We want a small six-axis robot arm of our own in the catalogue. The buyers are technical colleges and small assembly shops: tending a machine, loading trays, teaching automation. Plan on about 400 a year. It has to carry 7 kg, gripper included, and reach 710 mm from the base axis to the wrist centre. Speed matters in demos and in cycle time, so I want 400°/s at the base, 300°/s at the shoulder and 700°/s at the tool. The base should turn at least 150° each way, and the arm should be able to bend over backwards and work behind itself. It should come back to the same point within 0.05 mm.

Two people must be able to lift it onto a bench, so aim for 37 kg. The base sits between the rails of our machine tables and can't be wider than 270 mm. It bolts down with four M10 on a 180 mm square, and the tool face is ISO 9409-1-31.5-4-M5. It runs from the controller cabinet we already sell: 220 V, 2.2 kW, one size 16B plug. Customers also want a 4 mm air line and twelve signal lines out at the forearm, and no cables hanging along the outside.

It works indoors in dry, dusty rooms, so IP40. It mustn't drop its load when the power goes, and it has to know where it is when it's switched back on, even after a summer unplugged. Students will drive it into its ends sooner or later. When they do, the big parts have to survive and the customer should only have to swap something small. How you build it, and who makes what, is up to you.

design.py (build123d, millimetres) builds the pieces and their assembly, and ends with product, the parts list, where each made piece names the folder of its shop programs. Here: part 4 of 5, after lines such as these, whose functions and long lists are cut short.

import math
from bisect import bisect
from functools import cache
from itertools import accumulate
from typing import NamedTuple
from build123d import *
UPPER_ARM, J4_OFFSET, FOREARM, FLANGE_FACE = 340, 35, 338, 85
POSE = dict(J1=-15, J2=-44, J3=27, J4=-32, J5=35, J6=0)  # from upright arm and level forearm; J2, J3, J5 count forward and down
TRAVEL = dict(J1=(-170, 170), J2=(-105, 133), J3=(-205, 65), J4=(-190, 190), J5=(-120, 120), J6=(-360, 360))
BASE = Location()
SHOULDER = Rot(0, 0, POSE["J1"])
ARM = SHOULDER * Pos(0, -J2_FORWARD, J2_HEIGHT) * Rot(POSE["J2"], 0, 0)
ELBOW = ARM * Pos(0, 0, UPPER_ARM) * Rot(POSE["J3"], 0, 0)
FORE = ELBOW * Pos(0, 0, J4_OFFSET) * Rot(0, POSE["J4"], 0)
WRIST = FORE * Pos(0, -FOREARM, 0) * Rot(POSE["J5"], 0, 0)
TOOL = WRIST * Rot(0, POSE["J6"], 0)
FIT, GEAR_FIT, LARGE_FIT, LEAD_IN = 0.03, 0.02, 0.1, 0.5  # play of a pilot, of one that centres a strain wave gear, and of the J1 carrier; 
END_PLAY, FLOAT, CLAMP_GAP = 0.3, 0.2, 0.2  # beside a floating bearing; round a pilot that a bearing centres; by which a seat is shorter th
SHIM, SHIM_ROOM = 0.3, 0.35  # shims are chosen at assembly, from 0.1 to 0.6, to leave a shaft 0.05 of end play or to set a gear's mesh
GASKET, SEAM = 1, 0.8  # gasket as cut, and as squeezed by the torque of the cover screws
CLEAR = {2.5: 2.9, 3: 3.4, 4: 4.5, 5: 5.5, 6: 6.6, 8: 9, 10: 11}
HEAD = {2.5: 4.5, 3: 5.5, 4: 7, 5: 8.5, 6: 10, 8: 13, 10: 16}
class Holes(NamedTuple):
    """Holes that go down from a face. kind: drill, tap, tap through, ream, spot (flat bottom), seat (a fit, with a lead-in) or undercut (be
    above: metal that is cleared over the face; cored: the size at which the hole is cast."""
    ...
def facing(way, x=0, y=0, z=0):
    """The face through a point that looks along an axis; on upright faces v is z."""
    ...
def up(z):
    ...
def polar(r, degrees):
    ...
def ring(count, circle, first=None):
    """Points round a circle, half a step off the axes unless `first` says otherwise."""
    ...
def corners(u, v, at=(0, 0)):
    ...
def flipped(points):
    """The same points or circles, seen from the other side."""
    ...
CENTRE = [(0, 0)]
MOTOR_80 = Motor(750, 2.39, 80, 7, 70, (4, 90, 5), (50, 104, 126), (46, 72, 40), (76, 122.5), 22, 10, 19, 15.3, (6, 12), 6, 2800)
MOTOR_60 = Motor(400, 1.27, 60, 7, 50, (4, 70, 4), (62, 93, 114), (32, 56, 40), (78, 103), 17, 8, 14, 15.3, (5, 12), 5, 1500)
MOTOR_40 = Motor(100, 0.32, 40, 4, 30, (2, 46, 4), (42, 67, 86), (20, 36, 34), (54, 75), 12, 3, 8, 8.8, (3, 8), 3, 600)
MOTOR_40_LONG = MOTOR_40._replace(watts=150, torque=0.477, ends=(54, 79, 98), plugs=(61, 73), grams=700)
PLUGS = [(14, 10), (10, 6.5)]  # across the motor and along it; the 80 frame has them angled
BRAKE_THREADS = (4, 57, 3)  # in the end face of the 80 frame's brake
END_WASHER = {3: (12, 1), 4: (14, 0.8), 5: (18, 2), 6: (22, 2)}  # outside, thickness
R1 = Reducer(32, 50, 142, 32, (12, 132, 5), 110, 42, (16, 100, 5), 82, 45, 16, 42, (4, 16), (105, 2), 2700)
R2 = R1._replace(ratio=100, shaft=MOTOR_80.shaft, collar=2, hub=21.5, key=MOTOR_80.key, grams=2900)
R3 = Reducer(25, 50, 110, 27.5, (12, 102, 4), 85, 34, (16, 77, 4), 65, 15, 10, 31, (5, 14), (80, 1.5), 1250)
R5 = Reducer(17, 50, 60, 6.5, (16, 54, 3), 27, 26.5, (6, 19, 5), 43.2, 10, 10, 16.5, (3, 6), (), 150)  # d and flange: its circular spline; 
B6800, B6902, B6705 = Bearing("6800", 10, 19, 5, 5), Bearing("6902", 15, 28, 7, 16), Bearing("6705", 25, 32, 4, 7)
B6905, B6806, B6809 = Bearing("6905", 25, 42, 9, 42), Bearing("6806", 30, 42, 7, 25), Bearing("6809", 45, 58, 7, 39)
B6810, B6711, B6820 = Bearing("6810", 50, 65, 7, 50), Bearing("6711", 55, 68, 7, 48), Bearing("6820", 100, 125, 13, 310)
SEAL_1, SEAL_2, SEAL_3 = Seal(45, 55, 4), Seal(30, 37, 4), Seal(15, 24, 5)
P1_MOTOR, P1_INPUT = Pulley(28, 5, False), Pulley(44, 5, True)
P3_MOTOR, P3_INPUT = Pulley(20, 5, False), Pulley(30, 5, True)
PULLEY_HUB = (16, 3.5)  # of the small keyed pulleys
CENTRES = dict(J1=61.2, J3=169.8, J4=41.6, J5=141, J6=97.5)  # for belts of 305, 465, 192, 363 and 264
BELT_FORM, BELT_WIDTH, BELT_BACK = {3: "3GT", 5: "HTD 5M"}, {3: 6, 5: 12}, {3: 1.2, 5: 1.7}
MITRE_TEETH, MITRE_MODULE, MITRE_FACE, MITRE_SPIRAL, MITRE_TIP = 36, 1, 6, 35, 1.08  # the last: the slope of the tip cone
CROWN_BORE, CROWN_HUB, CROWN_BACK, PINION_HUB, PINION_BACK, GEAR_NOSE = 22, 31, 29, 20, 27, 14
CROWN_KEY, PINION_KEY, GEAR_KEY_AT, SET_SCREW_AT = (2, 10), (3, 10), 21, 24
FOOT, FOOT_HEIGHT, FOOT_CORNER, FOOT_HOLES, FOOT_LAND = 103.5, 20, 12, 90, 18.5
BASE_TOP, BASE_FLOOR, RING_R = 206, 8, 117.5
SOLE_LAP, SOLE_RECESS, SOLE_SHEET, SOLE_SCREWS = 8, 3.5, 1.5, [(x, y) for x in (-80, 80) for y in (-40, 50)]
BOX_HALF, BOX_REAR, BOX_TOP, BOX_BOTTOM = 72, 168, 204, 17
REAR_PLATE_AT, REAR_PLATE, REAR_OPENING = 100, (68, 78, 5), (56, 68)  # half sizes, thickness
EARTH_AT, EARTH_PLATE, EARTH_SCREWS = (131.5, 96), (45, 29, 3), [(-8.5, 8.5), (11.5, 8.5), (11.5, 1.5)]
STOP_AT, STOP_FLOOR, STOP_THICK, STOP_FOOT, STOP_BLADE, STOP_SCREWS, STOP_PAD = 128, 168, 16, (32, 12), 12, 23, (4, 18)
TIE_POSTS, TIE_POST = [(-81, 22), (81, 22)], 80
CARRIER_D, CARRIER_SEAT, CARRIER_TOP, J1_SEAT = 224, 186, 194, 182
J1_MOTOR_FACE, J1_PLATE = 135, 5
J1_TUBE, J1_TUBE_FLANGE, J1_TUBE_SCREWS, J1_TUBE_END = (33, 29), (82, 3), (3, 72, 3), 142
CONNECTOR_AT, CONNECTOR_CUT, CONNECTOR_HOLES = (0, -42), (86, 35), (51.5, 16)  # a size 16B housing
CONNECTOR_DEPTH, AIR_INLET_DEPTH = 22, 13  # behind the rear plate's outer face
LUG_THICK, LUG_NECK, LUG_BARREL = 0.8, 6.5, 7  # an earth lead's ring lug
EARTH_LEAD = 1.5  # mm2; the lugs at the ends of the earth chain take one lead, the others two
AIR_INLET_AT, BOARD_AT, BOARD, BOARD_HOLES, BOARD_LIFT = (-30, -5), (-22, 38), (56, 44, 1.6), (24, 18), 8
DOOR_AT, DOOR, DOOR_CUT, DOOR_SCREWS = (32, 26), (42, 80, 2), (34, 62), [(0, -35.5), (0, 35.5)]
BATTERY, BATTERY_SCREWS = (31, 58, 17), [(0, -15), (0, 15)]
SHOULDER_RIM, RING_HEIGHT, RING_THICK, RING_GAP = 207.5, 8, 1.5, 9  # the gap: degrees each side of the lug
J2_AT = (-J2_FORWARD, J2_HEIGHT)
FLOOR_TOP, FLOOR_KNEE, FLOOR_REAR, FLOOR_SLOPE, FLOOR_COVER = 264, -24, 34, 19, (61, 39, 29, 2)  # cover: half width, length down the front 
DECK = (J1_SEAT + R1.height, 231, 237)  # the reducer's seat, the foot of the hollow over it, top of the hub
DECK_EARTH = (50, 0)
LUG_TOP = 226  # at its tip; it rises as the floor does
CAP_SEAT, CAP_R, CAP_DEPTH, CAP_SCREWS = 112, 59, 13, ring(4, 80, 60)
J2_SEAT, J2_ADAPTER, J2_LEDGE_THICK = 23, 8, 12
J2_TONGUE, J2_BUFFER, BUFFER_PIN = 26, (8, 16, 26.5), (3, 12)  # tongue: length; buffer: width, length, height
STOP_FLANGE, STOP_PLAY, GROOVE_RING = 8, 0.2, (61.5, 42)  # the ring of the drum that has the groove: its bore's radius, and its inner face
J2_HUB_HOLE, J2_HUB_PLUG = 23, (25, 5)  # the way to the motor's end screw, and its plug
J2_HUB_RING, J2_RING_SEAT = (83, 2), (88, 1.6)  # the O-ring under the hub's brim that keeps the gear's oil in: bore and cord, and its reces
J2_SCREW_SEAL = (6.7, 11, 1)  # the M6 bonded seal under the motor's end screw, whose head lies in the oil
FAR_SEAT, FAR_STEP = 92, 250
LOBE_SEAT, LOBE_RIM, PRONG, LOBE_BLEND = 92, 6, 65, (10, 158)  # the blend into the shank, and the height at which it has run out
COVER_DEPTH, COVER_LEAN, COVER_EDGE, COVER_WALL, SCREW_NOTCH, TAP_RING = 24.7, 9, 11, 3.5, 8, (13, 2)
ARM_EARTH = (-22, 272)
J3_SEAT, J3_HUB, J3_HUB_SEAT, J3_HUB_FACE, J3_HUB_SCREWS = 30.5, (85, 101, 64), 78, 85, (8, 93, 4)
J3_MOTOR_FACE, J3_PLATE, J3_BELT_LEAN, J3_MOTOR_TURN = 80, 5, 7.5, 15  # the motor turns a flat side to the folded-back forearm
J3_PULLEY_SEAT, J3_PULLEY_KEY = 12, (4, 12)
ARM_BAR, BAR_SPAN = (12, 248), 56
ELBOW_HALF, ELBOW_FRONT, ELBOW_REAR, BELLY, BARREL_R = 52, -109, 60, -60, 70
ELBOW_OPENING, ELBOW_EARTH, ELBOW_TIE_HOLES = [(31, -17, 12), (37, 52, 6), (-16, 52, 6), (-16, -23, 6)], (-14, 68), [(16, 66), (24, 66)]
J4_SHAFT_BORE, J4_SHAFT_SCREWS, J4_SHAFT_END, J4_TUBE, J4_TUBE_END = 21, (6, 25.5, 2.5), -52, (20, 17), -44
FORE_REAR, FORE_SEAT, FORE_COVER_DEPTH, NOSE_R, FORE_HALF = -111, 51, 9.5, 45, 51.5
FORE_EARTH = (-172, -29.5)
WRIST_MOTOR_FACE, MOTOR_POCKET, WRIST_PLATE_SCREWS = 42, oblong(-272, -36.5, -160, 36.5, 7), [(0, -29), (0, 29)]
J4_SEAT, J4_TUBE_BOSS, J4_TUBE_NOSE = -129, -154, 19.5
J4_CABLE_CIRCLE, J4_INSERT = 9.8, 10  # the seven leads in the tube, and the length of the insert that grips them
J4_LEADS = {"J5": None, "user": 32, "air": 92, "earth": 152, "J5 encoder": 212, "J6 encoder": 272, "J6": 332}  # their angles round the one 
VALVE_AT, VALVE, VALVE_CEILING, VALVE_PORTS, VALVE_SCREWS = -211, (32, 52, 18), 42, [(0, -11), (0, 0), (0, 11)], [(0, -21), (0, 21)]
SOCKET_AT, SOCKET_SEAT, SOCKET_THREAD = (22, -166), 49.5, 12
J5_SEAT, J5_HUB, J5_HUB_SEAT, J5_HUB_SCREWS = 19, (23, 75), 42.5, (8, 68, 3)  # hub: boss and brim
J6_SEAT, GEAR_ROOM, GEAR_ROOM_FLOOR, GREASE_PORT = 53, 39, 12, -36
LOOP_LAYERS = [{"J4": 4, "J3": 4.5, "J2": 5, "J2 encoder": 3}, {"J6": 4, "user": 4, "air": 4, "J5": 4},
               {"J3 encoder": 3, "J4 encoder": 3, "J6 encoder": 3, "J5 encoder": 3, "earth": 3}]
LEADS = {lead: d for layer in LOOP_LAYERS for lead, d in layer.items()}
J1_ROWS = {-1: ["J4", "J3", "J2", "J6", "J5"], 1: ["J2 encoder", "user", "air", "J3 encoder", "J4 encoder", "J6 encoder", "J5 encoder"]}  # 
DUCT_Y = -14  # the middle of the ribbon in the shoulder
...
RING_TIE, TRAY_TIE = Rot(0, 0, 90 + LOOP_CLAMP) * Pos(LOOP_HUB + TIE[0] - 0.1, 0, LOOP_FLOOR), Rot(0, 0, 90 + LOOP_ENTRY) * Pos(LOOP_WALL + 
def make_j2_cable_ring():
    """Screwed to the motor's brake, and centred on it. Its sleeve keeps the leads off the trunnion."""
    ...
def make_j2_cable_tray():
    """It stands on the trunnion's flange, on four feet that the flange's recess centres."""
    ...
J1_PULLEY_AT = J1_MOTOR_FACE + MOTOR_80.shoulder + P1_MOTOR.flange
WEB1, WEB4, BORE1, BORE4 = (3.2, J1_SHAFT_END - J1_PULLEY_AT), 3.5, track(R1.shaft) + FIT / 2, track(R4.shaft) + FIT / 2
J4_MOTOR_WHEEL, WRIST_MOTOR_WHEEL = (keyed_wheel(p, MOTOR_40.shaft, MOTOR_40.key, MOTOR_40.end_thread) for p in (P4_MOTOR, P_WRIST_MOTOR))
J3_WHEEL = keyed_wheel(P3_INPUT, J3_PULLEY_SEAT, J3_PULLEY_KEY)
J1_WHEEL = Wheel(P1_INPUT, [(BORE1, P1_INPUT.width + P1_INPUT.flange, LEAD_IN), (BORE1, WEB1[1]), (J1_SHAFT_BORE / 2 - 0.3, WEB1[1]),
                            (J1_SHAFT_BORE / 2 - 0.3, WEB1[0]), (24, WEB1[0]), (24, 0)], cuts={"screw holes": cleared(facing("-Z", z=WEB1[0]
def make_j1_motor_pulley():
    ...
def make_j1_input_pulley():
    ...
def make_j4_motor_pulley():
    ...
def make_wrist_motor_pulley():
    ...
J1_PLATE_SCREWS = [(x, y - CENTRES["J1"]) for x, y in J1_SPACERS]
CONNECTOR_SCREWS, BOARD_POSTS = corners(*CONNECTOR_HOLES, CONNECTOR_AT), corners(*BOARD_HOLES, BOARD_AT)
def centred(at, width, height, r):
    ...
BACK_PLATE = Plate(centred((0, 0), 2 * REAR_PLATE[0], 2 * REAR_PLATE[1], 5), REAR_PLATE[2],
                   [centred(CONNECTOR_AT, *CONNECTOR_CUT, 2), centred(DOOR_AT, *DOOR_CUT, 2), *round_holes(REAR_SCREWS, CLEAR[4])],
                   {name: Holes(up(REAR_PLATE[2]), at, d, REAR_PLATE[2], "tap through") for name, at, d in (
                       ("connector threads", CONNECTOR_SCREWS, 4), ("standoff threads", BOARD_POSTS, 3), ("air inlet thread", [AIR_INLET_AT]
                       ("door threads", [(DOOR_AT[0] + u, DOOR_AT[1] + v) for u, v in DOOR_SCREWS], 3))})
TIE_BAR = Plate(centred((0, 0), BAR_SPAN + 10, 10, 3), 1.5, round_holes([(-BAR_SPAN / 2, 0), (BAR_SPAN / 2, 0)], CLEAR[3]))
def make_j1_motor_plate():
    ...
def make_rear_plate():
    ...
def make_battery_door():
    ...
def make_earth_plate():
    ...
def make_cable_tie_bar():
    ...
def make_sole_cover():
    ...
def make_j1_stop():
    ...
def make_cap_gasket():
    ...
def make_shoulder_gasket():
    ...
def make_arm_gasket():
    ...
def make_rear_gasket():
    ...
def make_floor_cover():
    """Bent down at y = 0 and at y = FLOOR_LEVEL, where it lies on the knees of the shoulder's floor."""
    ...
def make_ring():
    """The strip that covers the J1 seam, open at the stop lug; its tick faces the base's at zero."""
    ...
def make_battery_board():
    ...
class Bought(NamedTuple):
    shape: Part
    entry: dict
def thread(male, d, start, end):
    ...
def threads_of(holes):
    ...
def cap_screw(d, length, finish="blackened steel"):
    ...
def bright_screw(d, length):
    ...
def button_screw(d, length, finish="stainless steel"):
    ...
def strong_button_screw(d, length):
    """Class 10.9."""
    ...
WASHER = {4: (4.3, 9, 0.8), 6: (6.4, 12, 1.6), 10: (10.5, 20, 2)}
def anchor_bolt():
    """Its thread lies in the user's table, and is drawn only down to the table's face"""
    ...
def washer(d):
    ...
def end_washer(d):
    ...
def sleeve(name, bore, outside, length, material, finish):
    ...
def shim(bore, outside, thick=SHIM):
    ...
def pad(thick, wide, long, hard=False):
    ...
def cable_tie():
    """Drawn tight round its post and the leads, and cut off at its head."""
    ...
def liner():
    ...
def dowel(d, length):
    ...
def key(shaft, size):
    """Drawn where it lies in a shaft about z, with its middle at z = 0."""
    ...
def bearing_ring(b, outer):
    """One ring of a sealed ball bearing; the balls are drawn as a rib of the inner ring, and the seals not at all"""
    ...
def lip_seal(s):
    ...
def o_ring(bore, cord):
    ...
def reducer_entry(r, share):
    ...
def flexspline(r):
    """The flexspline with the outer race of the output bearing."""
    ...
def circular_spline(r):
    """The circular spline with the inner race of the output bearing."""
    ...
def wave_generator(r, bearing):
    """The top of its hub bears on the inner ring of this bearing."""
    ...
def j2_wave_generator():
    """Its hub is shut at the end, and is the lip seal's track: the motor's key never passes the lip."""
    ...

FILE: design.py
def cup_wave_generator():
    """Dished, so that the hub's bearing lies inside it."""
    r, rim, dish, land = R5, R5.bore / 2 - 0.8, J5_HUB[0] / 2 + 1, B6800.land / 2 + 0.05
    with BuildPart() as p:
        turn([(r.shaft / 2, r.collar, 0.3), (9, r.collar), (9, r.hub - 3.5), (dish + 3, r.hub - 3.5), (dish + 3, SPLINE5), (rim, SPLINE5), (rim, r.height - 0.5), (dish, r.height - 0.5),
              (dish, r.hub - 0.5), (land, r.hub - 0.5), (land, r.hub), (r.shaft / 2, r.hub)])
        add(keyway(r.shaft, r.key), mode=Mode.SUBTRACT)
    return Bought(p.part, reducer_entry(r, 0.45))


def motor_entry(m, share, finish):
    return {"bought": f"AC servo motor {m.watts} W 220 V {m.torque} N m 3000 rpm (6500 max), {m.frame} mm frame, with 24 V brake {round(1.1 * m.torque, 2)} N m and 17-bit absolute encoder, power plug 600 V 13 A and separate encoder plug",
            "material": "steel", "finish": finish, "grams": round(m.grams * share)}


def motor_screws(m):
    return ring(*m.holes[:2], 45)


def motor_stator(m):
    with BuildPart() as p:
        with BuildSketch():
            Rectangle(m.frame, m.frame)
            Circle(m.holes[1] / 2 + 4.5, mode=Mode.INTERSECT)
        extrude(amount=-m.ends[0])
        add([rod(BASE, HEAD[m.holes[2]] + 2.5, -m.ends[0], -m.flange, at) for at in ring(4, m.holes[1])], mode=Mode.SUBTRACT)
        add(rod(BASE, m.pilot - GEAR_FIT, 0, 2.5))
        add([rod(BASE, m.rounds[0] + 0.6, 4 - m.ends[0], -m.flange), rod(BASE, m.journal + 0.06, -m.ends[0], 3)], mode=Mode.SUBTRACT)
        machine({"holes": Holes(BASE, motor_screws(m), CLEAR[m.holes[2]], m.flange)})
    return Bought(p.part, motor_entry(m, 0.5, "black paint"))


def motor_rotor(m):
    journal, core, end = m.journal / 2, m.rounds[0] / 2, m.shoulder + m.seat
    hole = Holes(up(end), CENTRE, m.end_thread, 2.3 * m.end_thread)
    profile = [(0, -m.ends[1] - 8), (journal, -m.ends[1] - 8), (journal, 4.2 - m.ends[0]), (core, 4.2 - m.ends[0]), (core, -m.flange - 0.2), (journal, -m.flange - 0.2),
               (journal, m.shoulder, 0.3), (pilot(m.shaft), m.shoulder), (pilot(m.shaft), end, 0.3), (0, end)]
    return Bought(turned(profile, {"keyseat": keyseat(m.shaft, m.key, m.shoulder + m.seat / 2), "end": hole}), motor_entry(m, 0.25, "steel") | {"threads": threads_of(hole)})


def plug_end(m, k):
    """Where the lead leaves the power plug (k = 0) or the encoder plug (1), which stand on the motor's +y side, and which way."""
    z = -m.plugs[k]
    if m is not MOTOR_80:
        return Vector(0, m.frame / 2, z), Vector(0, 1, 0)
    return (Vector(PLUGS[1][0] / 2, LOOP_HUB + 2.5, z), Vector(1, 0, 0)) if k else (Vector(0, WAY_R, z - PLUGS[0][0] / 2), Vector(0, 0, -1))


def plug_sockets(m, r, low, high):
    """Feature: for each plug that lies between low and high, a flat on a round of radius r, and the plug on it with its latch."""
    for k, sizes in enumerate(PLUGS):
        end, way = plug_end(m, k)
        (across, along), z, top = sizes[::-1] if way.Z else sizes, -m.plugs[k], end.Y if way.Y else end.Y + 3.5
        if low < z < high:
            add(block(-r, r - 6, z - along / 2 - 1, r, r, z + along / 2 + 1), mode=Mode.SUBTRACT)
            add([block(-across / 2, r - 7, z - along / 2, across / 2, top, z + along / 2), block(-across / 2 - 1.5, r - 4, z - 1.5, 0, top - 1, z + 1.5)])


def motor_brake(m):
    holes = [tapped(facing("-Z", z=-m.ends[1]), BRAKE_THREADS, 7, "drill")] if m is MOTOR_80 else []
    with BuildPart() as p:
        turn([(m.journal / 2 + 0.2, -m.ends[1]), (m.rounds[1] / 2, -m.ends[1], 1), (m.rounds[1] / 2, -m.ends[0]), (m.journal / 2 + 0.2, -m.ends[0])])
        plug_sockets(m, m.rounds[1] / 2, -m.ends[1], -m.ends[0])
        machine(dict(enumerate(holes)))
    return Bought(p.part, motor_entry(m, 0.2, "grey paint") | ({"threads": threads_of(holes[0])} if holes else {}))


def motor_encoder(m):
    r = m.rounds[2] / 2
    with BuildPart() as p:
        turn([(0, -m.ends[2]), (r, -m.ends[2], 2), (r, -m.ends[1]), (m.journal / 2 + 0.5, -m.ends[1]), (m.journal / 2 + 0.5, -m.ends[1] - 9), (0, -m.ends[1] - 9)])
        plug_sockets(m, r, -m.ends[2], -m.ends[1])
    return Bought(p.part, motor_entry(m, 0.05, "black plastic"))


def belt(joint, motor, driven):
    """Round a motor's pulley at the origin and the driven one on +y; its teeth lie in the pulleys' grooves and aren't drawn"""
    c, pitch = CENTRES[joint], motor.pitch
    wheels = [(0, 0, motor.outside / 2), (0, c, driven.outside / 2)]
    length = round((2 * c + math.pi * (motor.pitch_d + driven.pitch_d) / 2 + (driven.pitch_d - motor.pitch_d) ** 2 / (4 * c)) / pitch) * pitch
    with BuildPart() as p:
        with BuildSketch(Plane.XY.offset(motor.flange + (1 if pitch == 5 else PULLEY_HUB[1] + 0.25))):
            add(Face(hull(wheels, BELT_BACK[pitch])))
            add(Face(hull(wheels)), mode=Mode.SUBTRACT)
        extrude(amount=BELT_WIDTH[pitch])
    return Bought(p.part, {"bought": f"toothed belt {BELT_FORM[pitch]}, {length} long, {pitch} mm pitch, {BELT_WIDTH[pitch]} wide", "material": "rubber CR", "finish": "black rubber"})


def mitre_gear(bore, hub, back, key, hand):
    """A stock ground spiral mitre gear, rebored. Its cone's apex is the origin; the keyway lies on +x. The pinion (hand 1) has a land for its shim, the crown a set screw."""
    pitch, r = MITRE_TEETH * MITRE_MODULE / 2, bore / 2
    toe, twist = 2 * pitch - MITRE_FACE * math.sqrt(2), hand * math.tan(math.radians(MITRE_SPIRAL)) * math.sqrt(2)
    flank = [(0.9, 1.5), (1, 2.7), (1.1, 4.4)]  # root, pitch cone and over the tips: slope, and half the angle of a tooth's gap
    spiral = lambda slope, z: math.degrees(twist * math.log(z * math.hypot(1, slope) / (pitch * math.sqrt(2))))
    gap = Solid.make_loft([Wire.make_polygon([(*polar(slope * z, 180 / MITRE_TEETH + side * half + spiral(slope, z)), z) for side, run in ((-1, flank), (1, flank[::-1])) for slope, half in run])
                           for z in (12, 15, 18, 21)])
    hole = Holes(SIDE * Pos(0, SET_SCREW_AT, hub / 2), CENTRE, 3, (hub - bore) / 2)
    end = [(hub / 2, back - 0.7, 0.3), (6.5, back - 0.7), (6.5, back)] if hand > 0 else [(hub / 2, back, 0.3)]
    tip = lambda total: (total * MITRE_TIP / (1 + MITRE_TIP), total / (1 + MITRE_TIP))
    with BuildPart() as p:
        turn([(r, GEAR_NOSE, 0.3), (toe - GEAR_NOSE, GEAR_NOSE), tip(toe), tip(2 * pitch), (2 * pitch - 20, 20), (hub / 2, 20), *end, (r, back)])
        add([gap.rotate(Axis.Z, 360 * k / MITRE_TEETH) for k in range(MITRE_TEETH)], mode=Mode.SUBTRACT)
        add(keyway(bore, key), mode=Mode.SUBTRACT)
        machine({} if hand > 0 else {"set screw": hole})
    return Bought(p.part, {"bought": f"spiral mitre gear module {MITRE_MODULE}, {MITRE_TEETH} teeth, {'right' if hand > 0 else 'left'} hand, case-hardened and ground, bore {bore} with keyway",
                           "material": "case-hardening steel 16MnCr5", "finish": "blackened steel"} | ({} if hand > 0 else {"threads": threads_of(hole._replace(depth=hub / 2 - keyway_reach(bore, key)))}))


def connector():
    """A size 16B bulkhead housing with its insert and locking lever; z = 0 is the panel."""
    with BuildPart() as p:
        add([slab(centred((0, 0), 113, 43, 4), BASE, 0, 4), slab(centred((0, 0), 93.5, 43, 4), BASE, 4, 29), slab(centred((0, 0), CONNECTOR_CUT[0] - 1, CONNECTOR_CUT[1] - 1, 2), BASE, -CONNECTOR_DEPTH, 0)])
        add(slab(centred((0, 0), 86.5, 36, 2), BASE, 18, 29), mode=Mode.SUBTRACT)
        add([block(-42, 21, 14, 42, 26, 24), block(-3, -18, 18, 3, -15, 28)])
        machine({"holes": Holes(up(4), corners(*CONNECTOR_HOLES), CLEAR[4], 4)})
    return Bought(p.part, {"bought": "heavy-duty modular connector size 16B, keyed, with a power module of 20 contacts 16 A 500 V, two screened signal modules of 25 contacts 4 A 50 V, and earth", "material": "aluminium A380", "finish": "grey paint", "grams": 230})


def cable_lug(upright, section=4):
    """A ring lug for M4 and `section` mm2 of copper; its barrel lies along +x, or stands beside the screw."""
    with BuildPart() as p:
        add(slab([(0, 0, 4), (LUG_NECK, 0, 2.2)], BASE, 0, LUG_THICK))
        add(rod(BASE, 4, 0, LUG_BARREL, (LUG_NECK, 0)) if upright else rod(facing("+X", z=2.1), 4, LUG_NECK, LUG_NECK + LUG_BARREL))
        add(rod(BASE, 4.3, 0, LUG_THICK), mode=Mode.SUBTRACT)
    return Bought(p.part, {"bought": f"{'angled' if upright else 'straight'} crimp ring lug M4, {section} mm2", "material": "copper", "finish": "nickel"})


def in_bundle(lead, turned_by=0):
    return (0, 0) if J4_LEADS[lead] is None else polar(J4_CABLE_CIRCLE / 2, J4_LEADS[lead] + turned_by)


def cable_insert():
    """Slit from the side, so that it goes over the finished leads; the tube squeezes it onto them."""
    d = J4_TUBE[1] + 1
    with BuildPart() as p:
        turn([(0, 0), (d / 2, 0, 1), (d / 2, J4_INSERT), (0, J4_INSERT)])
        add([rod(BASE, LEADS[lead], 0, J4_INSERT, in_bundle(lead, POSE["J4"])) for lead in J4_LEADS], mode=Mode.SUBTRACT)
    return Bought(p.part, {"bought": f"slit sealing insert for seven leads, {d:g} x {J4_INSERT}", "material": "rubber NBR", "finish": "black rubber"})


def end_cap():
    d, width = J2_HUB_PLUG
    shape = turned([(0, width - 1.2), (d / 2 - 1.2, width - 1.2), (d / 2 - 1.2, 0), (d / 2, 0, 0.3), (d / 2, width), (0, width)])
    return Bought(shape, {"bought": f"rubber-covered sealing end cap {d} x {width}", "material": "rubber NBR", "finish": "black rubber"})


def hexagon(across_flats, height):
    with BuildSketch() as outline:
        RegularPolygon(across_flats / 2, 6, major_radius=False)
    extrude(outline.sketch, amount=height)


def lock_nut():
    with BuildPart() as p:
        hexagon(16, 5)
        add(rod(BASE, 10, 0, 5), mode=Mode.SUBTRACT)
    return Bought(p.part, {"bought": "ISO4035 M10x1"})


def fitting(name, d, head, height, length, bore):
    shape = turned([(bore / 2, -length), (d / 2, -length, 0.5), (d / 2, 0), (head / 2, 0), (head / 2, 3), (head / 2 - 1.5, 3), (head / 2 - 1.5, height, 0.5), (bore / 2, height)])
    return Bought(shape, {"bought": name, "material": "brass", "finish": "nickel", "threads": [thread(True, d, (0, 0, 0), (0, 0, -length))]})


def battery_pack():
    holes = Holes(BASE, BATTERY_SCREWS, 3, 6)
    with BuildPart() as p:
        add(slab(centred((0, 0), *BATTERY[:2], 4), BASE, -BATTERY[2], 0))
        machine({"holes": holes})
    return Bought(p.part, {"bought": "encoder battery pack 3.6 V 5.2 Ah, two ER14505 primary cells in a holder with fuse and keyed plug", "material": "ABS", "finish": "black plastic", "grams": 50, "threads": threads_of(holes)})


def standoff(d, length, stud):
    hole = Holes(up(length), CENTRE, d, 2 * d)
    with BuildPart() as p:
        hexagon(HEAD[d], length)
        add(rod(BASE, d, -stud, 0))
        machine({"hole": hole})
    return Bought(p.part, {"bought": f"hexagon standoff M{d} x {length}, male and female", "material": "brass", "finish": "nickel", "threads": [thread(True, d, (0, 0, 0), (0, 0, -stud)), *threads_of(hole)]})


def valve_block():
    holes = Holes(BASE, VALVE_SCREWS, 3, 7)
    with BuildPart() as p:
        add(slab(centred((0, 0), *VALVE[:2], 2), BASE, -VALVE[2], 0))
        add([rod(BASE, 8, 0, 11, at) for at in VALVE_PORTS])
        machine({"holes": holes, "outlets": Holes(up(11), VALVE_PORTS, 4, 9)})
    return Bought(p.part, {"bought": "manifold with three 3/2 solenoid valves 24 V 0.35 W, 4 mm push-in outlets", "material": "aluminium 6061-T6", "finish": "aluminium", "grams": 75, "threads": threads_of(holes)})


# ================================================================ cables
FRAME = {"base": BASE, "shoulder": SHOULDER, "arm": ARM, "elbow": ELBOW, "forearm": FORE, "wrist": WRIST, "flange": TOOL}


def on(body, *points):
    return [(body, (FRAME[body] * Pos(*p)).position) for p in points]


def cable(d, finish, *legs):
    """A lead along straight legs, bent round each corner at a little over three diameters, or at the corner's own radius."""
    points = [p for leg in legs for p in leg]
    ways = [(b[1] - a[1]).normalized() for a, b in zip(points, points[1:])]
    through = [(*points[0][:2], ways[0])]
    for (body, corner, *own), before, after in zip(points[1:], ways, ways[1:]):
        back = max([3.05 * d, *own]) * math.tan(math.radians(before.get_angle(after)) / 2)
        through += [(body, corner - before * back, before), (body, corner + after * back, after)] if back > 1 else [(body, corner, (before + after).normalized())]
    through.append((*points[-1][:2], ways[-1]))
    through = [a for a, b in zip(through, through[1:]) if (b[1] - a[1]).length > 0.5] + through[-1:]
    return {"d": d, "finish": finish, "through": [[body, [round(v, 2) for v in p], [round(v, 3) for v in way]] for body, p, way in through]}


def in_ribbon(lead, row):
    """How far a lead lies from the middle of a row of leads."""
    widths, k = [LEADS[name] + 0.4 for name in row], list(row).index(lead)
    return sum(widths[:k]) + (widths[k] - sum(widths)) / 2


def to_deck(lead, inlet=None):
    """From the base's connector past the J1 motor and a tie post, and up the J1 tube: power on the far side, signals on the near one."""
    side, row = next((side, row) for side, row in J1_ROWS.items() if lead in row)
    x, y, high = 2.6 * side, in_ribbon(lead, row), 250.5 + 3.5 * side
    z, post = 61 - 1.1 * y, side * (TIE_POSTS[1][0] - 7)
    start = inlet or (side * 18, INSERT_Y, z)
    return (on("base", start, (start[0], 134, start[2]), (side * (58 if inlet else 52), 104, z), (post, 50, z), (post, y, z), (x, y, z))
            + on("shoulder", (x, y, high), (-42, DUCT_Y + in_ribbon(lead, LEADS), high)))


def at_j2(body, r, x, angle, ahead=0):
    """A point about the J2 axis, or one that lies `ahead` of it on the tangent."""
    (y0, z0), (z, y), (dz, dy) = J2_AT if body == "shoulder" else (0, 0), polar(r, angle), polar(ahead, angle + 90)
    return on(body, (x, y0 + y + dy, z0 + z + dz))


def round_j2(body, r, x, start, end):
    """The corners that take a lead round the J2 axis."""
    count = math.ceil(abs(end - start) / 40)
    step = (end - start) / count
    return [(*at_j2(body, r, x, start + step * k, r * math.tan(math.radians(step / 2)))[0], r) for k in range(count)]


def in_loop(lead):
    """A lead's x in the loop, and the radii at which it lies on the hub and on the wall."""
    k, layer = next((k, layer) for k, layer in enumerate(LOOP_LAYERS) if lead in layer)
    off = sum(max(under.values()) + 0.1 for under in LOOP_LAYERS[:k]) + max(layer.values()) / 2
    return -LOOP_FLOOR - sum(d + 0.1 for d in list(layer.values())[:list(layer).index(lead) + 1]) + layer[lead] / 2, LOOP_HUB + off, LOOP_WALL - off


def through_loop(lead, end):
    """Through the duct into the far cover, along the tray's wall, and back round the ring's hub to the angle `end`. The fold rolls as J2 turns, so that no length changes and nothing slides."""
    (x, hub, wall), y = in_loop(lead), DUCT_Y + in_ribbon(lead, LEADS)
    fold, bend = LOOP_FOLD - (POSE["J2"] - TRAVEL["J2"][0]) * hub / (hub + wall), (wall - hub) / 2
    return (on("shoulder", (-72, y, 244), (x, y, 244 - 1.5 * (x + 72) + 0.7 * (hub - LOOP_HUB))) + at_j2("shoulder", wall, x, LOOP_ENTRY, -TRAY_TONGUE[0] - 4) + round_j2("shoulder", wall, x, LOOP_ENTRY, fold)
            + [(*at_j2("shoulder", r, x, fold, bend)[0], bend) for r in (wall, hub)] + round_j2("arm", hub, x, fold + POSE["J2"], end))


def into_drum(lead):
    """Off the hub on a tangent, and down through the ring's window."""
    (x, hub, _), angle = in_loop(lead), DRUM_WAYS[lead][0]
    return through_loop(lead, angle + math.degrees(math.acos(hub / WAY_R))) + at_j2("arm", WAY_R, x, angle)


def to_shank(lead):
    """Behind the J2 motor's stator, and round its brake."""
    angle, way, r = DRUM_WAYS[lead]
    start, end = angle + way * (7 * LEADS[lead] + 15), DRUM_EXITS[way]
    bend = round_j2("arm", r, DRUM_PLANE, start, end) if way * (end - start) > 5 else []
    return into_drum(lead) + at_j2("arm", WAY_R, DRUM_PLANE, angle) + at_j2("arm", r, DRUM_PLANE, start, -way * r / 4) + bend + at_j2("arm", r, DRUM_PLANE, end, way * 36)


def up_arm(lead):
    """Past the J3 motor's end into the far prong, and under the tie bar."""
    y = in_ribbon(lead, ARM_RIBBON)
    return to_shank(lead) + on("arm", (-39, 20 + 1.2 * y, 108), (-43, 22 + y, 138), (-88.5, 18 + y, 200), (-88.5, ARM_BAR[0] + y, ARM_BAR[1] + 10))


def bundled(lead, end):
    """A lead's corners in the round bundle that goes through the J3 trunnion, round the elbow's loop and through the J4 tube, to y = end."""
    centre = on("arm", (-99, 0, 304), (-99, 0, UPPER_ARM)) + on("elbow", *ELBOW_LOOP) + on("forearm", (0, end, 0))
    x, z = in_bundle(lead)
    aside, radius = (ELBOW * Pos(x, 0, z)).position - ELBOW.position, 3.05 * max(LEADS[name] for name in J4_LEADS) + J4_CABLE_CIRCLE / 2
    corners_back = [(centre[-1][0], centre[-1][1] + aside)]
    for (_, last), (body, corner), (_, ahead) in reversed(list(zip(centre, centre[1:], centre[2:]))):
        before, after = (corner - last).normalized(), (ahead - corner).normalized()
        axis, angle = after.cross(before).normalized(), after.get_angle(before)
        aside = aside.rotate(Axis((0, 0, 0), axis), angle)
        inward = aside.dot(before.cross(axis))
        corners_back.append((body, corner + aside - before * (inward * math.tan(math.radians(angle) / 2)), radius - inward))
    return [(centre[0][0], centre[0][1] + aside), *reversed(corners_back)]

def to_forearm(lead, end, inlet=None):
    return to_deck(lead, inlet) + up_arm(lead) + bundled(lead, end)


def plug(lead, *out):
    """The corners before a lead's plug, and the plug."""
    joint = lead[:2]
    body, m = MOTORS[joint]
    end, way = plug_end(m, lead != joint)
    return on(body, *((MOTOR_AT[joint] * Pos(end + way * far)).position for far in (*out, 0)))


J1_MOTOR = Pos(0, CENTRES["J1"], J1_MOTOR_FACE)
J2_MOTOR = SIDE * up(J2_LEDGE)
MOTOR_AT = {"J1": J1_MOTOR * Rot(0, 0, 90), "J2": J2_MOTOR * Rot(0, 0, -90), "J3": J3_MOTOR * Rot(0, 0, 180 + J3_MOTOR_TURN), "J4": J4_MOTOR * Rot(0, 0, 90), "J5": J5_MOTOR * Rot(0, 0, 180), "J6": J6_MOTOR * Rot(0, 0, 180)}
MOTORS = {"J1": ("base", MOTOR_80), "J2": ("arm", MOTOR_80), "J3": ("arm", MOTOR_60), "J4": ("elbow", MOTOR_40_LONG), "J5": ("forearm", MOTOR_40_LONG), "J6": ("forearm", MOTOR_40)}
VALVE_REAR, BOARD_Y, PANEL_Y = VALVE_AT + VALVE[1] / 2, BOX_REAR + SEAM - BOARD_LIFT - BOARD[2], BOX_REAR + SEAM + REAR_PLATE[2]
INSERT_Y = PANEL_Y - CONNECTOR_DEPTH - 0.8
LUGS = {"base": EAR_FACE * Rot(0, 0, -90), "shoulder": Pos(*DECK_EARTH, DECK[2]) * Rot(0, 0, 180), "arm": facing("-X", -LOBE_SEAT, *ARM_EARTH) * Rot(0, 0, 180),
        "elbow": ELBOW_BACK * Pos(*ELBOW_EARTH) * Rot(0, 0, -90), "forearm": facing("-X", -WRIST_MOTOR_FACE, *FORE_EARTH) * Rot(0, 0, 90)}
UPRIGHT_LUGS = ("shoulder", "arm")


def lug(body, aside=0, out=10):
    """The last corner before an earth lug, and its barrel; the lead that comes and the one that goes on are crimped side by side."""
    place = (lambda far: (LUG_NECK, aside, LUG_BARREL + far)) if body in UPRIGHT_LUGS else (lambda far: (LUG_NECK + LUG_BARREL + far, aside, 2.1))
    return on(body, *((LUGS[body] * Pos(*place(far))).position for far in (out, 0)))


def harness():
    earth, air_inlet, post = bundled("earth", -162), (-AIR_INLET_AT[0], PANEL_Y - AIR_INLET_DEPTH, REAR_PLATE_AT + AIR_INLET_AT[1]), TIE_POSTS[1][0] - 6
    motor_leads = {
        "J1": (on("base", (-32, INSERT_Y, 45), (-32, 134, 45), (-46, 108, 36)), plug("J1", 17)),
        "J2": (to_deck("J2"), into_drum("J2"), plug("J2")),
        "J3": (to_deck("J3"), to_shank("J3"), plug("J3", 30)),
        "J4": (to_deck("J4"), up_arm("J4"), on("arm", (-88.5, 3, UPPER_ARM - 11)), on("elbow", (-47, -3, -11)), plug("J4", 13)),
        "J5": (to_forearm("J5", -172), on("forearm", (-19, -172, -35)), plug("J5", 15)),
        "J6": (to_forearm("J6", -166), on("forearm", (12, -168, -35)), plug("J6", 15)),
        "J1 encoder": (on("base", (30, INSERT_Y, 44), (30, 128, 44), (-24.5, 100, 28)), plug("J1 encoder", 14)),
        "J2 encoder": (to_deck("J2 encoder"), through_loop("J2 encoder", 108), plug("J2 encoder")),
        "J3 encoder": (to_deck("J3 encoder"), to_shank("J3 encoder"), plug("J3 encoder", 30)),
        "J4 encoder": (to_deck("J4 encoder"), up_arm("J4 encoder"), on("arm", (-88.5, 0, UPPER_ARM - 17)), on("elbow", (-52, 6, -16)), plug("J4 encoder", 16)),
        "J5 encoder": (to_forearm("J5 encoder", -162), on("forearm", (-31, -164, -31)), plug("J5 encoder", 11)),
        "J6 encoder": (to_forearm("J6 encoder", -162), on("forearm", (2, -163, -39.5)), plug("J6 encoder", 19.5))}
    return [
        *(cable(LEADS[lead.replace("J1", "J2")], "black rubber" if "encoder" in lead else "orange rubber", *legs) for lead, legs in motor_leads.items()),
        cable(LEADS["user"], "grey rubber", to_forearm("user", -167), on("forearm", (*SOCKET_AT, 22), (*SOCKET_AT, SOCKET_SEAT - SOCKET_THREAD))),
        cable(LEADS["air"], "blue plastic", to_forearm("air", -169, air_inlet), on("forearm", (-8, -171, 33), (-8, VALVE_REAR, 33))),
        cable(2, "grey rubber", on("forearm", (SOCKET_AT[0] - 3.7, SOCKET_AT[1], SOCKET_SEAT - SOCKET_THREAD), (SOCKET_AT[0] - 3.7, SOCKET_AT[1], 30), (6, -176, 30), (6, VALVE_REAR, 30))),
        *(cable(1.5, colour, on("base", (-DOOR_AT[0], PANEL_Y - BATTERY[2], z), (-DOOR_AT[0], 138, z), (4, 138, z), (4, BOARD_Y - 1, z))) for colour, z in (("red plastic", 137), ("black plastic", 139))),
        cable(3, "grey rubber", on("base", (30, BOARD_Y - 1, 126), (30, 140, 126), (6, 140, 70), (6, INSERT_Y, 70))),
        *(cable(LEADS["earth"], "green rubber", *legs) for legs in (
            (on("base", (28, INSERT_Y, 52), (28, 140, 52), (49, 140, 52)), lug("base", out=16)),
            (on("base", (39, INSERT_Y, 70), (39, 140, 70), (58, 122, 80), (58, 88, 80), (post, 50, 80), (post, 0, 80), (10.5, 0, 80)), on("shoulder", (10.5, 0, 255)), lug("shoulder", 1.5, 11)),
            (lug("shoulder", -1.5, 11)[::-1], on("shoulder", (15, 22, 255), (-42, DUCT_Y + in_ribbon("earth", LEADS), 254)), up_arm("earth")[:-1], on("arm", (-109, -8, 225)), lug("arm", 1.5)),
            (lug("arm", -1.5, 11)[::-1], on("arm", (-110, -9, 296)), earth[1:3], on("elbow", (-28, 34, 22)), lug("elbow", 1.5, 24)),
            (lug("elbow", -1.5, 14)[::-1], on("elbow", (-14, 30, 34), (in_bundle("earth")[0], 2, J4_OFFSET + in_bundle("earth")[1])), earth[-1:], on("forearm", (-24, -170, -5)), lug("forearm", out=11)))),
    ]


# ================================================================ assembly
COPIES, BOUGHT = {}, {}  # each copy's body and place; the entries of the bought pieces


def fit(name, piece, bodies, *places):
    """Copies of a piece, on one body or on a body each."""
    if isinstance(piece, Bought):
        piece, BOUGHT[name] = piece
    for k, place in enumerate(places):
        COPIES[f"{name}-{k + 1}"] = (bodies if isinstance(bodies, str) else bodies[k], place)
    return [place * piece for place in places]


def over(frame, holes, grip=0):
    """The places of screws that go through `grip` into these holes."""
    return [frame * holes.face * Pos(*at, grip) for at in holes.at]


def circle(place, pattern):
    return [place * Pos(*at) for at in ring(*pattern[:2])]


def seals(place, r, bearing, seal):
    """The places of the lip seals under a reducer and over it; both lips look at the gear."""
    return place * up(-seal_floor(bearing, seal)), place * up(r.hub + seal_floor(bearing, seal, SHIM_ROOM)) * FLIP


FLIP = Rot(180, 0, 0)
if __name__ == "__main__":
    # Each reducer's frame, as the link behind it (a) and the link ahead of it (b) carry it.
    a1, b1 = up(J1_SEAT), SHOULDER * up(J1_SEAT)
    a2, b2 = SHOULDER * J2_NEAR * up(J2_SEAT), ARM * SIDE * up(J2_SEAT)
    a3, b3 = ARM * J3_NEAR * up(J3_SEAT), ELBOW * SIDE * up(J3_SEAT)
    a4, b4 = ELBOW * up(J4_OFFSET) * J4_UNIT, FORE * J4_UNIT
    a5, b5 = FORE * J5_NEAR * up(J5_SEAT), WRIST * SIDE * up(J5_SEAT)
    a6, b6 = WRIST * J6_UNIT, TOOL * J6_UNIT
    m1, m2, m3, m4, m5, m6 = (frame * MOTOR_AT[joint] for joint, frame in zip(MOTOR_AT, (BASE, ARM, ARM, ELBOW, FORE, FORE)))
    big, big_rotors = ["base", "arm"], ["J1 rotor", "J2 rotor"]
    long, small_rotors, wrist_inputs = ["elbow", "forearm"], ["J4 rotor", "J5 rotor", "J6 rotor"], ["J5 input", "J6 pinion"]
    pinion_axis = WRIST * facing("-X")
    pinion, crown = pinion_axis * Rot(0, 0, 180 / MITRE_TEETH), WRIST * facing("-Y") * Rot(0, 0, 180)
    shaft6, tube6 = crown * up(J6_SEAT), WRIST * facing("+Y", y=WRIST_BACK)
    small_ends = [*(m * up(MOTOR_40.shoulder) for m in (m4, m5, m6)), a5 * up(WRIST_PULLEY_AT - J5_SEAT), pinion * up(WRIST_PULLEY_AT)]
    small_washers = [end * up(MOTOR_40.seat + CLAMP_GAP) for end in small_ends]
    lugs = [FRAME[body] * place for body, place in LUGS.items()]
    stop = facing("-Y", y=STOP_AT + STOP_THICK / 2, z=STOP_FLOOR)
    far2, far3, far5 = SHOULDER * J2_FAR, ARM * J3_FAR, FORE * J5_FAR
    ring2, stop2 = ARM * facing("-X"), SHOULDER * J2_STOP_SEAT * FLIP
    buffers = [stop2 * seat * up(J2_STOP_NECK) for seat in BUFFER_SEATS]
    carrier4, pulley4 = ELBOW * facing("+Y", y=ELBOW_FRONT, z=J4_OFFSET), a4 * up(J4_SHAFT_END - J4_SEAT + WEB4) * Rot(0, 180, 0)
    back, back_out = REAR * up(SEAM), REAR * up(SEAM + REAR_PLATE[2])
    door, board = back_out * Pos(*DOOR_AT), back * Pos(*BOARD_AT, -BOARD_LIFT) * FLIP
    cap, squeeze = SHOULDER * J2_NEAR * up(CAP_SEAT), up((SEAM - GASKET) / 2)
    arm_sides, fore_sides = [ARM * SIDE * up(LOBE_SEAT), ARM * facing("-X", -LOBE_SEAT)], [FORE * Rot(0, turn_over, 0) * SIDE * up(FORE_SEAT) for turn_over in (0, 180)]
    anchor = Pos(-FOOT_HOLES, -FOOT_HOLES, FOOT_LAND)
    cover_grip = SEAM + NEAR_ARM_COVER.screw_seat

    assembly = Compound(children=[
        # ---- motors
        *fit("750 W motor stator", motor_stator(MOTOR_80), big, m1, m2),  # 750 W motor stator
        *fit("750 W motor rotor", motor_rotor(MOTOR_80), big_rotors, m1, m2),  # 750 W motor rotor
        *fit("750 W motor brake", motor_brake(MOTOR_80), big, m1, m2),  # 750 W motor brake
        *fit("750 W motor encoder", motor_encoder(MOTOR_80), big, m1, m2),  # 750 W motor encoder
        *fit("750 W motor key", key(MOTOR_80.shaft, MOTOR_80.key), big_rotors, *(m * up(MOTOR_80.shoulder + MOTOR_80.seat / 2) for m in (m1, m2))),  # 750 W motor key
        *fit("750 W motor end washer", end_washer(6), "J1 rotor", m1 * up(MOTOR_80.shoulder + MOTOR_80.seat + CLAMP_GAP)),  # 750 W motor end washer
        *fit("J2 sealing washer", sleeve("bonded seal washer with FKM lip", *J2_SCREW_SEAL, "steel", "zinc steel"), "J2 rotor", b2 * up(R2.hub)),  # J2 sealing washer
        *fit("750 W motor end screw, thread lock", cap_screw(6, 12), big_rotors, COPIES["750 W motor end washer-1"][1] * up(END_WASHER[6][1]), b2 * up(R2.hub + J2_SCREW_SEAL[2])),  # 750 W motor end screw, thread lock
        *fit("J1 motor screw", cap_screw(5, 12), "base", *(m1 * Pos(*at, -MOTOR_80.flange) * FLIP for at in motor_screws(MOTOR_80))),  # J1 motor screw
        *fit("J2 motor screw, thread sealant", cap_screw(5, 14), "arm", *(m2 * Pos(*at, -MOTOR_80.flange) * FLIP for at in motor_screws(MOTOR_80))),  # J2 motor screw, thread sealant
        *fit("400 W motor stator", motor_stator(MOTOR_60), "arm", m3),  # 400 W motor stator
        *fit("400 W motor rotor", motor_rotor(MOTOR_60), "J3 rotor", m3),  # 400 W motor rotor
        *fit("400 W motor brake", motor_brake(MOTOR_60), "arm", m3),  # 400 W motor brake
        *fit("400 W motor encoder", motor_encoder(MOTOR_60), "arm", m3),  # 400 W motor encoder
        *fit("400 W motor key", key(MOTOR_60.shaft, MOTOR_60.key), "J3 rotor", m3 * up(MOTOR_60.shoulder + MOTOR_60.seat / 2)),  # 400 W motor key
        *fit("J3 end washer", end_washer(5), ["J3 rotor", "J3 input"], m3 * up(MOTOR_60.shoulder + P3_MOTOR.flange + P3_MOTOR.width), a3 * up(J3_PULLEY_AT + J3_WHEEL.ends[1])),  # J3 end washer
        *fit("J3 end screw, thread lock", cap_screw(5, 12), ["J3 rotor", "J3 input"], *(COPIES[f"J3 end washer-{k}"][1] * up(END_WASHER[5][1]) for k in (1, 2))),  # J3 end screw, thread lock
        *fit("J3 motor screw", cap_screw(4, 12), "arm", *(m3 * Pos(*at, -MOTOR_60.flange) * FLIP for at in motor_screws(MOTOR_60))),  # J3 motor screw
        *fit("150 W motor stator", motor_stator(MOTOR_40_LONG), long, m4, m5),  # 150 W motor stator
        *fit("150 W motor rotor", motor_rotor(MOTOR_40_LONG), small_rotors, m4, m5),  # 150 W motor rotor
        *fit("150 W motor brake", motor_brake(MOTOR_40_LONG), long, m4, m5),  # 150 W motor brake
        *fit("150 W motor encoder", motor_encoder(MOTOR_40_LONG), long, m4, m5),  # 150 W motor encoder
        *fit("100 W motor stator", motor_stator(MOTOR_40), "forearm", m6),  # 100 W motor stator
        *fit("100 W motor rotor", motor_rotor(MOTOR_40), "J6 rotor", m6),  # 100 W motor rotor
        *fit("100 W motor brake", motor_brake(MOTOR_40), "forearm", m6),  # 100 W motor brake
        *fit("100 W motor encoder", motor_encoder(MOTOR_40), "forearm", m6),  # 100 W motor encoder
        *fit("Small motor screw", cap_screw(4, 8), 2 * ["elbow"] + 4 * ["forearm"], *(m * Pos(*at, -MOTOR_40.flange) * FLIP for m in (m4, m5, m6) for at in motor_screws(MOTOR_40))),  # Small motor screw
        *fit("J4 motor pulley", make_j4_motor_pulley(), "J4 rotor", small_ends[0] * up(-J4_MOTOR_WHEEL.ends[0])),  # J4 motor pulley
        *fit("Wrist motor pulley", make_wrist_motor_pulley(), small_rotors[1:], *(end * up(-WRIST_MOTOR_WHEEL.ends[0]) for end in small_ends[1:3])),  # Wrist motor pulley
        *fit("Small motor key", key(MOTOR_40.shaft, MOTOR_40.key), small_rotors, *(end * up(MOTOR_40.seat / 2) for end in small_ends[:3])),  # Small motor key
        *fit("Small motor end washer", end_washer(3), small_rotors, *small_washers[:3]),  # Small motor end washer
        *fit("Small motor end screw, thread lock", button_screw(3, 6), small_rotors, *(p * up(END_WASHER[3][1]) for p in small_washers[:3])),  # Small motor end screw, thread lock
        *fit("Wrist input key", key(B6800.bore, MOTOR_40.key), wrist_inputs, *(end * up(MOTOR_40.seat / 2) for end in small_ends[3:])),  # Wrist input key
        *fit("Wrist input end washer", end_washer(4), wrist_inputs, *small_washers[3:]),  # Wrist input end washer
        *fit("Wrist input end screw, thread lock", button_screw(4, 8), wrist_inputs, *(p * up(END_WASHER[4][1]) for p in small_washers[3:])),  # Wrist input end screw, thread lock
        # ---- base
        *fit("Base", make_base(), "base", BASE),  # Base
        *fit("Anchor washer", washer(10), "base", anchor),  # Anchor washer
        *fit("Anchor bolt", anchor_bolt(), "base", anchor * up(WASHER[10][2])),  # Anchor bolt
        *fit("Earth plate", make_earth_plate(), "base", EARTH),  # Earth plate
        *fit("Earth screw", cap_screw(3, 8), "base", *over(BASE, BASE_CUTS["earth threads"], EARTH_PLATE[2])),  # Earth screw
        *fit("Sole cover", make_sole_cover(), "base", up(SOLE_RECESS - SOLE_SHEET)),  # Sole cover
        *fit("Sole screw", button_screw(3, 6), "base", *over(BASE, BASE_CUTS["cover threads"], SOLE_SHEET)),  # Sole screw
        *fit("J1 stop", make_j1_stop(), "base", stop),  # J1 stop
        *fit("J1 stop buffer", pad(STOP_PAD[0], STOP_THICK, STOP_PAD[1]), "base", *(facing(way, side * STOP_BLADE / 2, STOP_AT, LUG_TOP - STOP_PAD[1] / 2) for way, side in (("+X", 1), ("-X", -1)))),  # J1 stop buffer
        *fit("J1 stop screw", cap_screw(8, 25), "base", *over(BASE, BASE_CUTS["stop threads"], STOP_FOOT[1])),  # J1 stop screw
        *fit("Tie post", standoff(4, TIE_POST, 4), "base", *(Pos(*at, BASE_FLOOR) * Rot(0, 0, 30) for at in TIE_POSTS)),  # Tie post
        *fit("Base earth lug", cable_lug(False, EARTH_LEAD), "base", lugs[0]),  # Base earth lug
        *fit("Shoulder earth lug", cable_lug(True), "shoulder", lugs[1]),  # Shoulder earth lug
        *fit("Arm earth lug", cable_lug(True), "arm", lugs[2]),  # Arm earth lug
        *fit("Elbow earth lug", cable_lug(False), "elbow", lugs[3]),  # Elbow earth lug
        *fit("Forearm earth lug", cable_lug(False, EARTH_LEAD), "forearm", lugs[4]),  # Forearm earth lug
        *fit("Lug lock washer", sleeve("serrated lock washer", 4.3, 8, LUG_THICK, "spring steel", "zinc steel"), list(LUGS), *(p * up(LUG_THICK) for p in lugs)),  # Lug lock washer
        *fit("Lug screw", bright_screw(4, 8), list(LUGS), *(p * up(2 * LUG_THICK) for p in lugs)),  # Lug screw
        *fit("Rear gasket", make_rear_gasket(), "base", REAR * squeeze),  # Rear gasket
        *fit("Rear plate", make_rear_plate(), "base", back),  # Rear plate
        *fit("Rear plate screw", button_screw(4, 12), "base", *over(BASE, BASE_CUTS["rear threads"], SEAM + REAR_PLATE[2])),  # Rear plate screw
        *fit("Base connector", connector(), "base", back_out * Pos(*CONNECTOR_AT)),  # Base connector
        *fit("Connector screw", bright_screw(4, 10), "base", *over(back, BACK_PLATE.cuts["connector threads"], 4)),  # Connector screw
        *fit("Air inlet", fitting("bulkhead push-in fitting for 4 mm tube, M10 x 1", 10, 14, 12, AIR_INLET_DEPTH, 4), "base", back_out * Pos(*AIR_INLET_AT)),  # Air inlet
        *fit("Air inlet nut", lock_nut(), "base", back * Pos(*AIR_INLET_AT) * FLIP),  # Air inlet nut
        *fit("Board standoff", standoff(3, BOARD_LIFT, 3.5), "base", *(back * Pos(*at) * FLIP for at in BOARD_POSTS)),  # Board standoff
        *fit("Battery board", make_battery_board(), "base", board),  # Battery board
        *fit("Board screw", button_screw(3, 6), "base", *(board * Pos(*at, BOARD[2]) for at in corners(*BOARD_HOLES))),  # Board screw
        *fit("Battery door", make_battery_door(), "base", door),  # Battery door
        *fit("Battery pack", battery_pack(), "base", door),  # Battery pack
        *fit("Battery screw", button_screw(3, 6), "base", *(door * Pos(*at, DOOR[2]) for at in BATTERY_SCREWS)),  # Battery screw
        *fit("Door screw", button_screw(3, 6), "base", *(door * Pos(*at, DOOR[2]) for at in DOOR_SCREWS)),  # Door screw
        # ---- J1
        *fit("J1 carrier", make_j1_carrier(), "base", a1),  # J1 carrier
        *fit("J1 carrier dowel", dowel(5, 14), "base", *over(BASE, BASE_CUTS["carrier dowel"], -7.5)),  # J1 carrier dowel
        *fit("J1 carrier screw", cap_screw(6, 20), "base", *over(BASE, BASE_CUTS["carrier threads"], CARRIER_TOP - CARRIER_SEAT)),  # J1 carrier screw
        *fit("J1 flexspline", flexspline(R1), "base", a1),  # J1 flexspline
        *fit("J1 circular spline", circular_spline(R1), "shoulder", b1),  # J1 circular spline
        *fit("J1 wave generator", wave_generator(R1, B6809), "J1 input", a1),  # J1 wave generator
        *fit("J1 O-ring", o_ring(*R1.o_ring), "base", a1 * up(0.4 * R1.o_ring[1])),  # J1 O-ring
        *fit("J1 reducer screw", cap_screw(5, 40), "base", *circle(a1 * up(R1.flange), R1.outer)),  # J1 reducer screw
        *fit("J1 output screw", cap_screw(5, 25), "shoulder", *circle(SHOULDER * up(DECK[2]), R1.inner)),  # J1 output screw
        *fit("J1 input shaft", make_j1_input_shaft(), "J1 input", a1),  # J1 input shaft
        *fit("J1 key", key(R1.seat, R1.key), "J1 input", a1 * up(key_middle(R1))),  # J1 key
        *fit("J1 bearing outer ring", bearing_ring(B6809, True), ["base", "shoulder"], a1 * FLIP, a1 * up(R1.hub)),  # J1 bearing outer ring
        *fit("J1 bearing inner ring", bearing_ring(B6809, False), "J1 input", a1 * FLIP, a1 * up(R1.hub)),  # J1 bearing inner ring
        *fit("J1 shim", shim(SEAL_1.outside, B6809.outside - 0.2), "shoulder", a1 * up(R1.hub + B6809.width + SHIM_ROOM - SHIM)),  # J1 shim
        *fit("J1 lip seal", lip_seal(SEAL_1), ["base", "shoulder"], *seals(a1, R1, B6809, SEAL_1)),  # J1 lip seal
        *fit("J1 input pulley", make_j1_input_pulley(), "J1 input", up(J1_PULLEY_AT)),  # J1 input pulley
        *fit("J1 pulley screw", cap_screw(3, 10), "J1 input", *over(up(J1_PULLEY_AT), J1_WHEEL.cuts["screw holes"])),  # J1 pulley screw
        *fit("J1 motor pulley", make_j1_motor_pulley(), "J1 rotor", m1 * up(MOTOR_80.shoulder + P1_MOTOR.flange)),  # J1 motor pulley
        *fit("J1 belt", belt("J1", P1_MOTOR, P1_INPUT), "base", J1_MOTOR * up(MOTOR_80.shoulder) * Rot(0, 0, 180)),  # J1 belt
        *fit("J1 motor plate", make_j1_motor_plate(), "base", J1_MOTOR),  # J1 motor plate
        *fit("Motor spacer", make_motor_spacer(), "base", *(J1_MOTOR * Pos(*at, J1_PLATE) for at in J1_PLATE_SCREWS)),  # Motor spacer
        *fit("J1 plate washer", washer(6), "base", *(J1_MOTOR * Pos(*at) * FLIP for at in J1_PLATE_SCREWS)),  # J1 plate washer
        *fit("J1 plate screw", cap_screw(6, 60), "base", *(J1_MOTOR * Pos(*at, -WASHER[6][2]) * FLIP for at in J1_PLATE_SCREWS)),  # J1 plate screw
        *fit("J1 guide tube", make_j1_guide_tube(), "shoulder", SHOULDER * up(DECK[2])),  # J1 guide tube
        *fit("J1 tube screw", cap_screw(3, 8), "shoulder", *over(SHOULDER, SHOULDER_CUTS["tube threads"], J1_TUBE_FLANGE[1])),  # J1 tube screw
        # ---- shoulder
        *fit("Shoulder", make_shoulder(), "shoulder", SHOULDER),  # Shoulder
        *fit("Ring", make_ring(), "shoulder", SHOULDER * up(SHOULDER_RIM + 0.1)),  # Ring
        *fit("Floor cover", make_floor_cover(), "shoulder", SHOULDER * FLOOR),  # Floor cover
        *fit("Floor screw", button_screw(3, 6), "shoulder", *over(SHOULDER, SHOULDER_CUTS["floor threads"], FLOOR_COVER[3])),  # Floor screw
        *fit("Slope screw", button_screw(3, 6), "shoulder", *over(SHOULDER, SHOULDER_CUTS["slope threads"], FLOOR_COVER[3])),  # Slope screw
        *fit("Cap gasket", make_cap_gasket(), "shoulder", cap * squeeze),  # Cap gasket
        *fit("Shoulder cap", make_shoulder_cap(), "shoulder", cap * up(SEAM)),  # Shoulder cap
        *fit("Cap screw", bright_screw(4, 16), "shoulder", *over(a2, HUB2_CUTS["cap threads"], SEAM + SHOULDER_CAP.screw_seat)),  # Cap screw
        *fit("Shoulder gasket", make_shoulder_gasket(), "shoulder", SHOULDER * FAR_FACE * squeeze),  # Shoulder gasket
        *fit("Shoulder cover", make_shoulder_cover(), "shoulder", SHOULDER * FAR_FACE * up(SEAM)),  # Shoulder cover
        *fit("Shoulder cover screw", bright_screw(3, 12), "shoulder", *over(SHOULDER, SHOULDER_CUTS["cover threads"], cover_grip)),  # Shoulder cover screw
        *fit("Cover liner", liner(), "shoulder", far2 * up(FAR_SEAT + SEAM + COVER_DEPTH - COVER_WALL - LINER[1])),  # Cover liner
        # ---- J2
        *fit("J2 motor adapter", make_j2_motor_adapter(), "arm", b2),  # J2 motor adapter
        *fit("J2 lip seal", lip_seal(SEAL_2), "arm", b2 * up(SEAL2_AT)),  # J2 lip seal
        *fit("J2 flexspline", flexspline(R2), "arm", b2),  # J2 flexspline
        *fit("J2 circular spline", circular_spline(R2), "shoulder", a2),  # J2 circular spline
        *fit("J2 wave generator", j2_wave_generator(), "J2 rotor", m2 * up(J2_ADAPTER)),  # J2 wave generator
        *fit("J2 O-ring", o_ring(*R2.o_ring), "arm", b2 * up(0.4 * R2.o_ring[1])),  # J2 O-ring
        *fit("J2 reducer screw", cap_screw(5, 50), "arm", *circle(b2 * up(R2.flange), R2.outer)),  # J2 reducer screw
        *fit("J2 hub O-ring", o_ring(*J2_HUB_RING), "shoulder", a2 * up(HUB2_BRIM - J2_RING_SEAT[1] / 2)),  # J2 hub O-ring
        *fit("J2 hub", make_j2_hub(), "shoulder", a2),  # J2 hub
        *fit("J2 hub plug", end_cap(), "shoulder", a2 * up(HUB2_FLOOR - J2_HUB_PLUG[1])),  # J2 hub plug
        *fit("J2 output screw", cap_screw(5, 50), "shoulder", *circle(a2 * up(HUB2_TOP - HUB2_SINK), R2.inner)),  # J2 output screw

        *fit("J2 support bearing outer ring", bearing_ring(B6820, True), "arm", far2 * up(DRUM_FAR - B6820.width)),  # J2 support bearing outer ring
        *fit("J2 support bearing inner ring", bearing_ring(B6820, False), "shoulder", far2 * up(DRUM_FAR - B6820.width)),  # J2 support bearing inner ring
        *fit("J2 trunnion", make_j2_trunnion(), "shoulder", far2),  # J2 trunnion
        *fit("J2 trunnion screw", strong_button_screw(5, 12), "shoulder", *over(far2, TRUNNION2_CUTS["screw holes"])),  # J2 trunnion screw
        *fit("J2 cable ring", make_j2_cable_ring(), "arm", ring2),  # J2 cable ring
        *fit("Cable ring screw, thread lock", button_screw(3, 8), "arm", *(ring2 * Pos(*at, LOOP_FLOOR - HEAD_SINK) for at in RING_SCREWS)),  # Cable ring screw, thread lock
        *fit("J2 cable tray", make_j2_cable_tray(), "shoulder", far2),  # J2 cable tray
        *fit("Cable tray screw, thread lock", button_screw(3, 6), "shoulder", *(far2 * Pos(*at, LOOP_FLOOR - HEAD_SINK - 0.5) for at in TRAY_SCREWS)),  # Cable tray screw, thread lock
        *fit("Cable tie", cable_tie(), ["shoulder", "arm"], far2 * TRAY_TIE, ring2 * RING_TIE),  # Cable tie
        *fit("J2 stop", make_j2_stop(), "shoulder", stop2),  # J2 stop
        *fit("J2 stop buffer", make_j2_stop_buffer(), "shoulder", *buffers),  # J2 stop buffer
        *fit("J2 buffer pin", dowel(*BUFFER_PIN), "shoulder", *(seat * Pos(*BUFFER_HOLE, -BUFFER_PIN[1] / 2) for seat in buffers)),  # J2 buffer pin
        *fit("J2 stop screw", strong_button_screw(6, 20), "shoulder", *over(SHOULDER, SHOULDER_CUTS["stop threads"], STOP_FLANGE)),  # J2 stop screw
        # ---- upper arm
        *fit("Upper arm", make_upper_arm(), "arm", ARM),  # Upper arm
        *fit("Ear screw", bright_screw(8, 8), "arm", *over(ARM, ARM_CUTS["ear thread"])),  # Ear screw
        *fit("Arm gasket", make_arm_gasket(), "arm", arm_sides[0] * squeeze, ARM * SIDE * up(-LOBE_SEAT - SEAM) * squeeze),  # Arm gasket
        *fit("Near arm cover", make_near_arm_cover(), "arm", arm_sides[0] * up(SEAM)),  # Near arm cover
        *fit("Far arm cover", make_far_arm_cover(), "arm", arm_sides[1] * up(SEAM)),  # Far arm cover
        *fit("Near arm cover screw", bright_screw(3, 12), "arm", *over(ARM, ARM_CUTS["near cover threads"], cover_grip)),  # Near arm cover screw
        *fit("Far arm cover screw", bright_screw(3, 12), "arm", *over(ARM, ARM_CUTS["far cover threads"], cover_grip)),  # Far arm cover screw
        *fit("Cable tie bar", make_cable_tie_bar(), "arm", arm_sides[1] * Pos(*flipped([ARM_BAR])[0])),  # Cable tie bar
        *fit("Arm tie bar screw", cap_screw(3, 8), "arm", *over(ARM, ARM_CUTS["tie bar threads"], TIE_BAR.thick)),  # Arm tie bar screw
        # ---- J3
        *fit("J3 flexspline", flexspline(R3), "elbow", b3),  # J3 flexspline
        *fit("J3 circular spline", circular_spline(R3), "arm", a3),  # J3 circular spline
        *fit("J3 wave generator", wave_generator(R3, B6902), "J3 input", a3),  # J3 wave generator
        *fit("J3 O-ring", o_ring(*R3.o_ring), "elbow", b3 * up(0.4 * R3.o_ring[1])),  # J3 O-ring
        *fit("J3 reducer screw", cap_screw(4, 35), "elbow", *circle(b3 * up(R3.flange), R3.outer)),  # J3 reducer screw
        *fit("J3 input shaft", make_j3_input_shaft(), "J3 input", a3),  # J3 input shaft
        *fit("J3 key", key(R3.seat, R3.key), "J3 input", a3 * up(key_middle(R3))),  # J3 key
        *fit("J3 bearing outer ring", bearing_ring(B6902, True), ["elbow", "arm"], a3 * FLIP, a3 * up(R3.hub)),  # J3 bearing outer ring
        *fit("J3 bearing inner ring", bearing_ring(B6902, False), "J3 input", a3 * FLIP, a3 * up(R3.hub)),  # J3 bearing inner ring
        *fit("J3 shim", shim(SEAL_3.outside, B6902.outside - 0.2), "arm", a3 * up(R3.hub + B6902.width + SHIM_ROOM - SHIM)),  # J3 shim
        *fit("J3 lip seal", lip_seal(SEAL_3), "arm", seals(a3, R3, B6902, SEAL_3)[1]),  # J3 lip seal
        *fit("J3 hub", make_j3_hub(), "arm", a3),  # J3 hub
        *fit("J3 hub dowel", dowel(4, 12), "arm", *over(ARM, ARM_CUTS["hub dowel"], -6.5)),  # J3 hub dowel
        *fit("J3 hub screw", cap_screw(4, 16), "arm", *over(a3, HUB3_CUTS["screw holes"])),  # J3 hub screw
        *fit("J3 output screw", cap_screw(4, 30), "arm", *over(a3, HUB3_CUTS["reducer screw holes"])),  # J3 output screw
        *fit("J3 pulley key", key(J3_PULLEY_SEAT, J3_PULLEY_KEY), "J3 input", a3 * up(J3_PULLEY_AT + MOTOR_60.seat / 2)),  # J3 pulley key
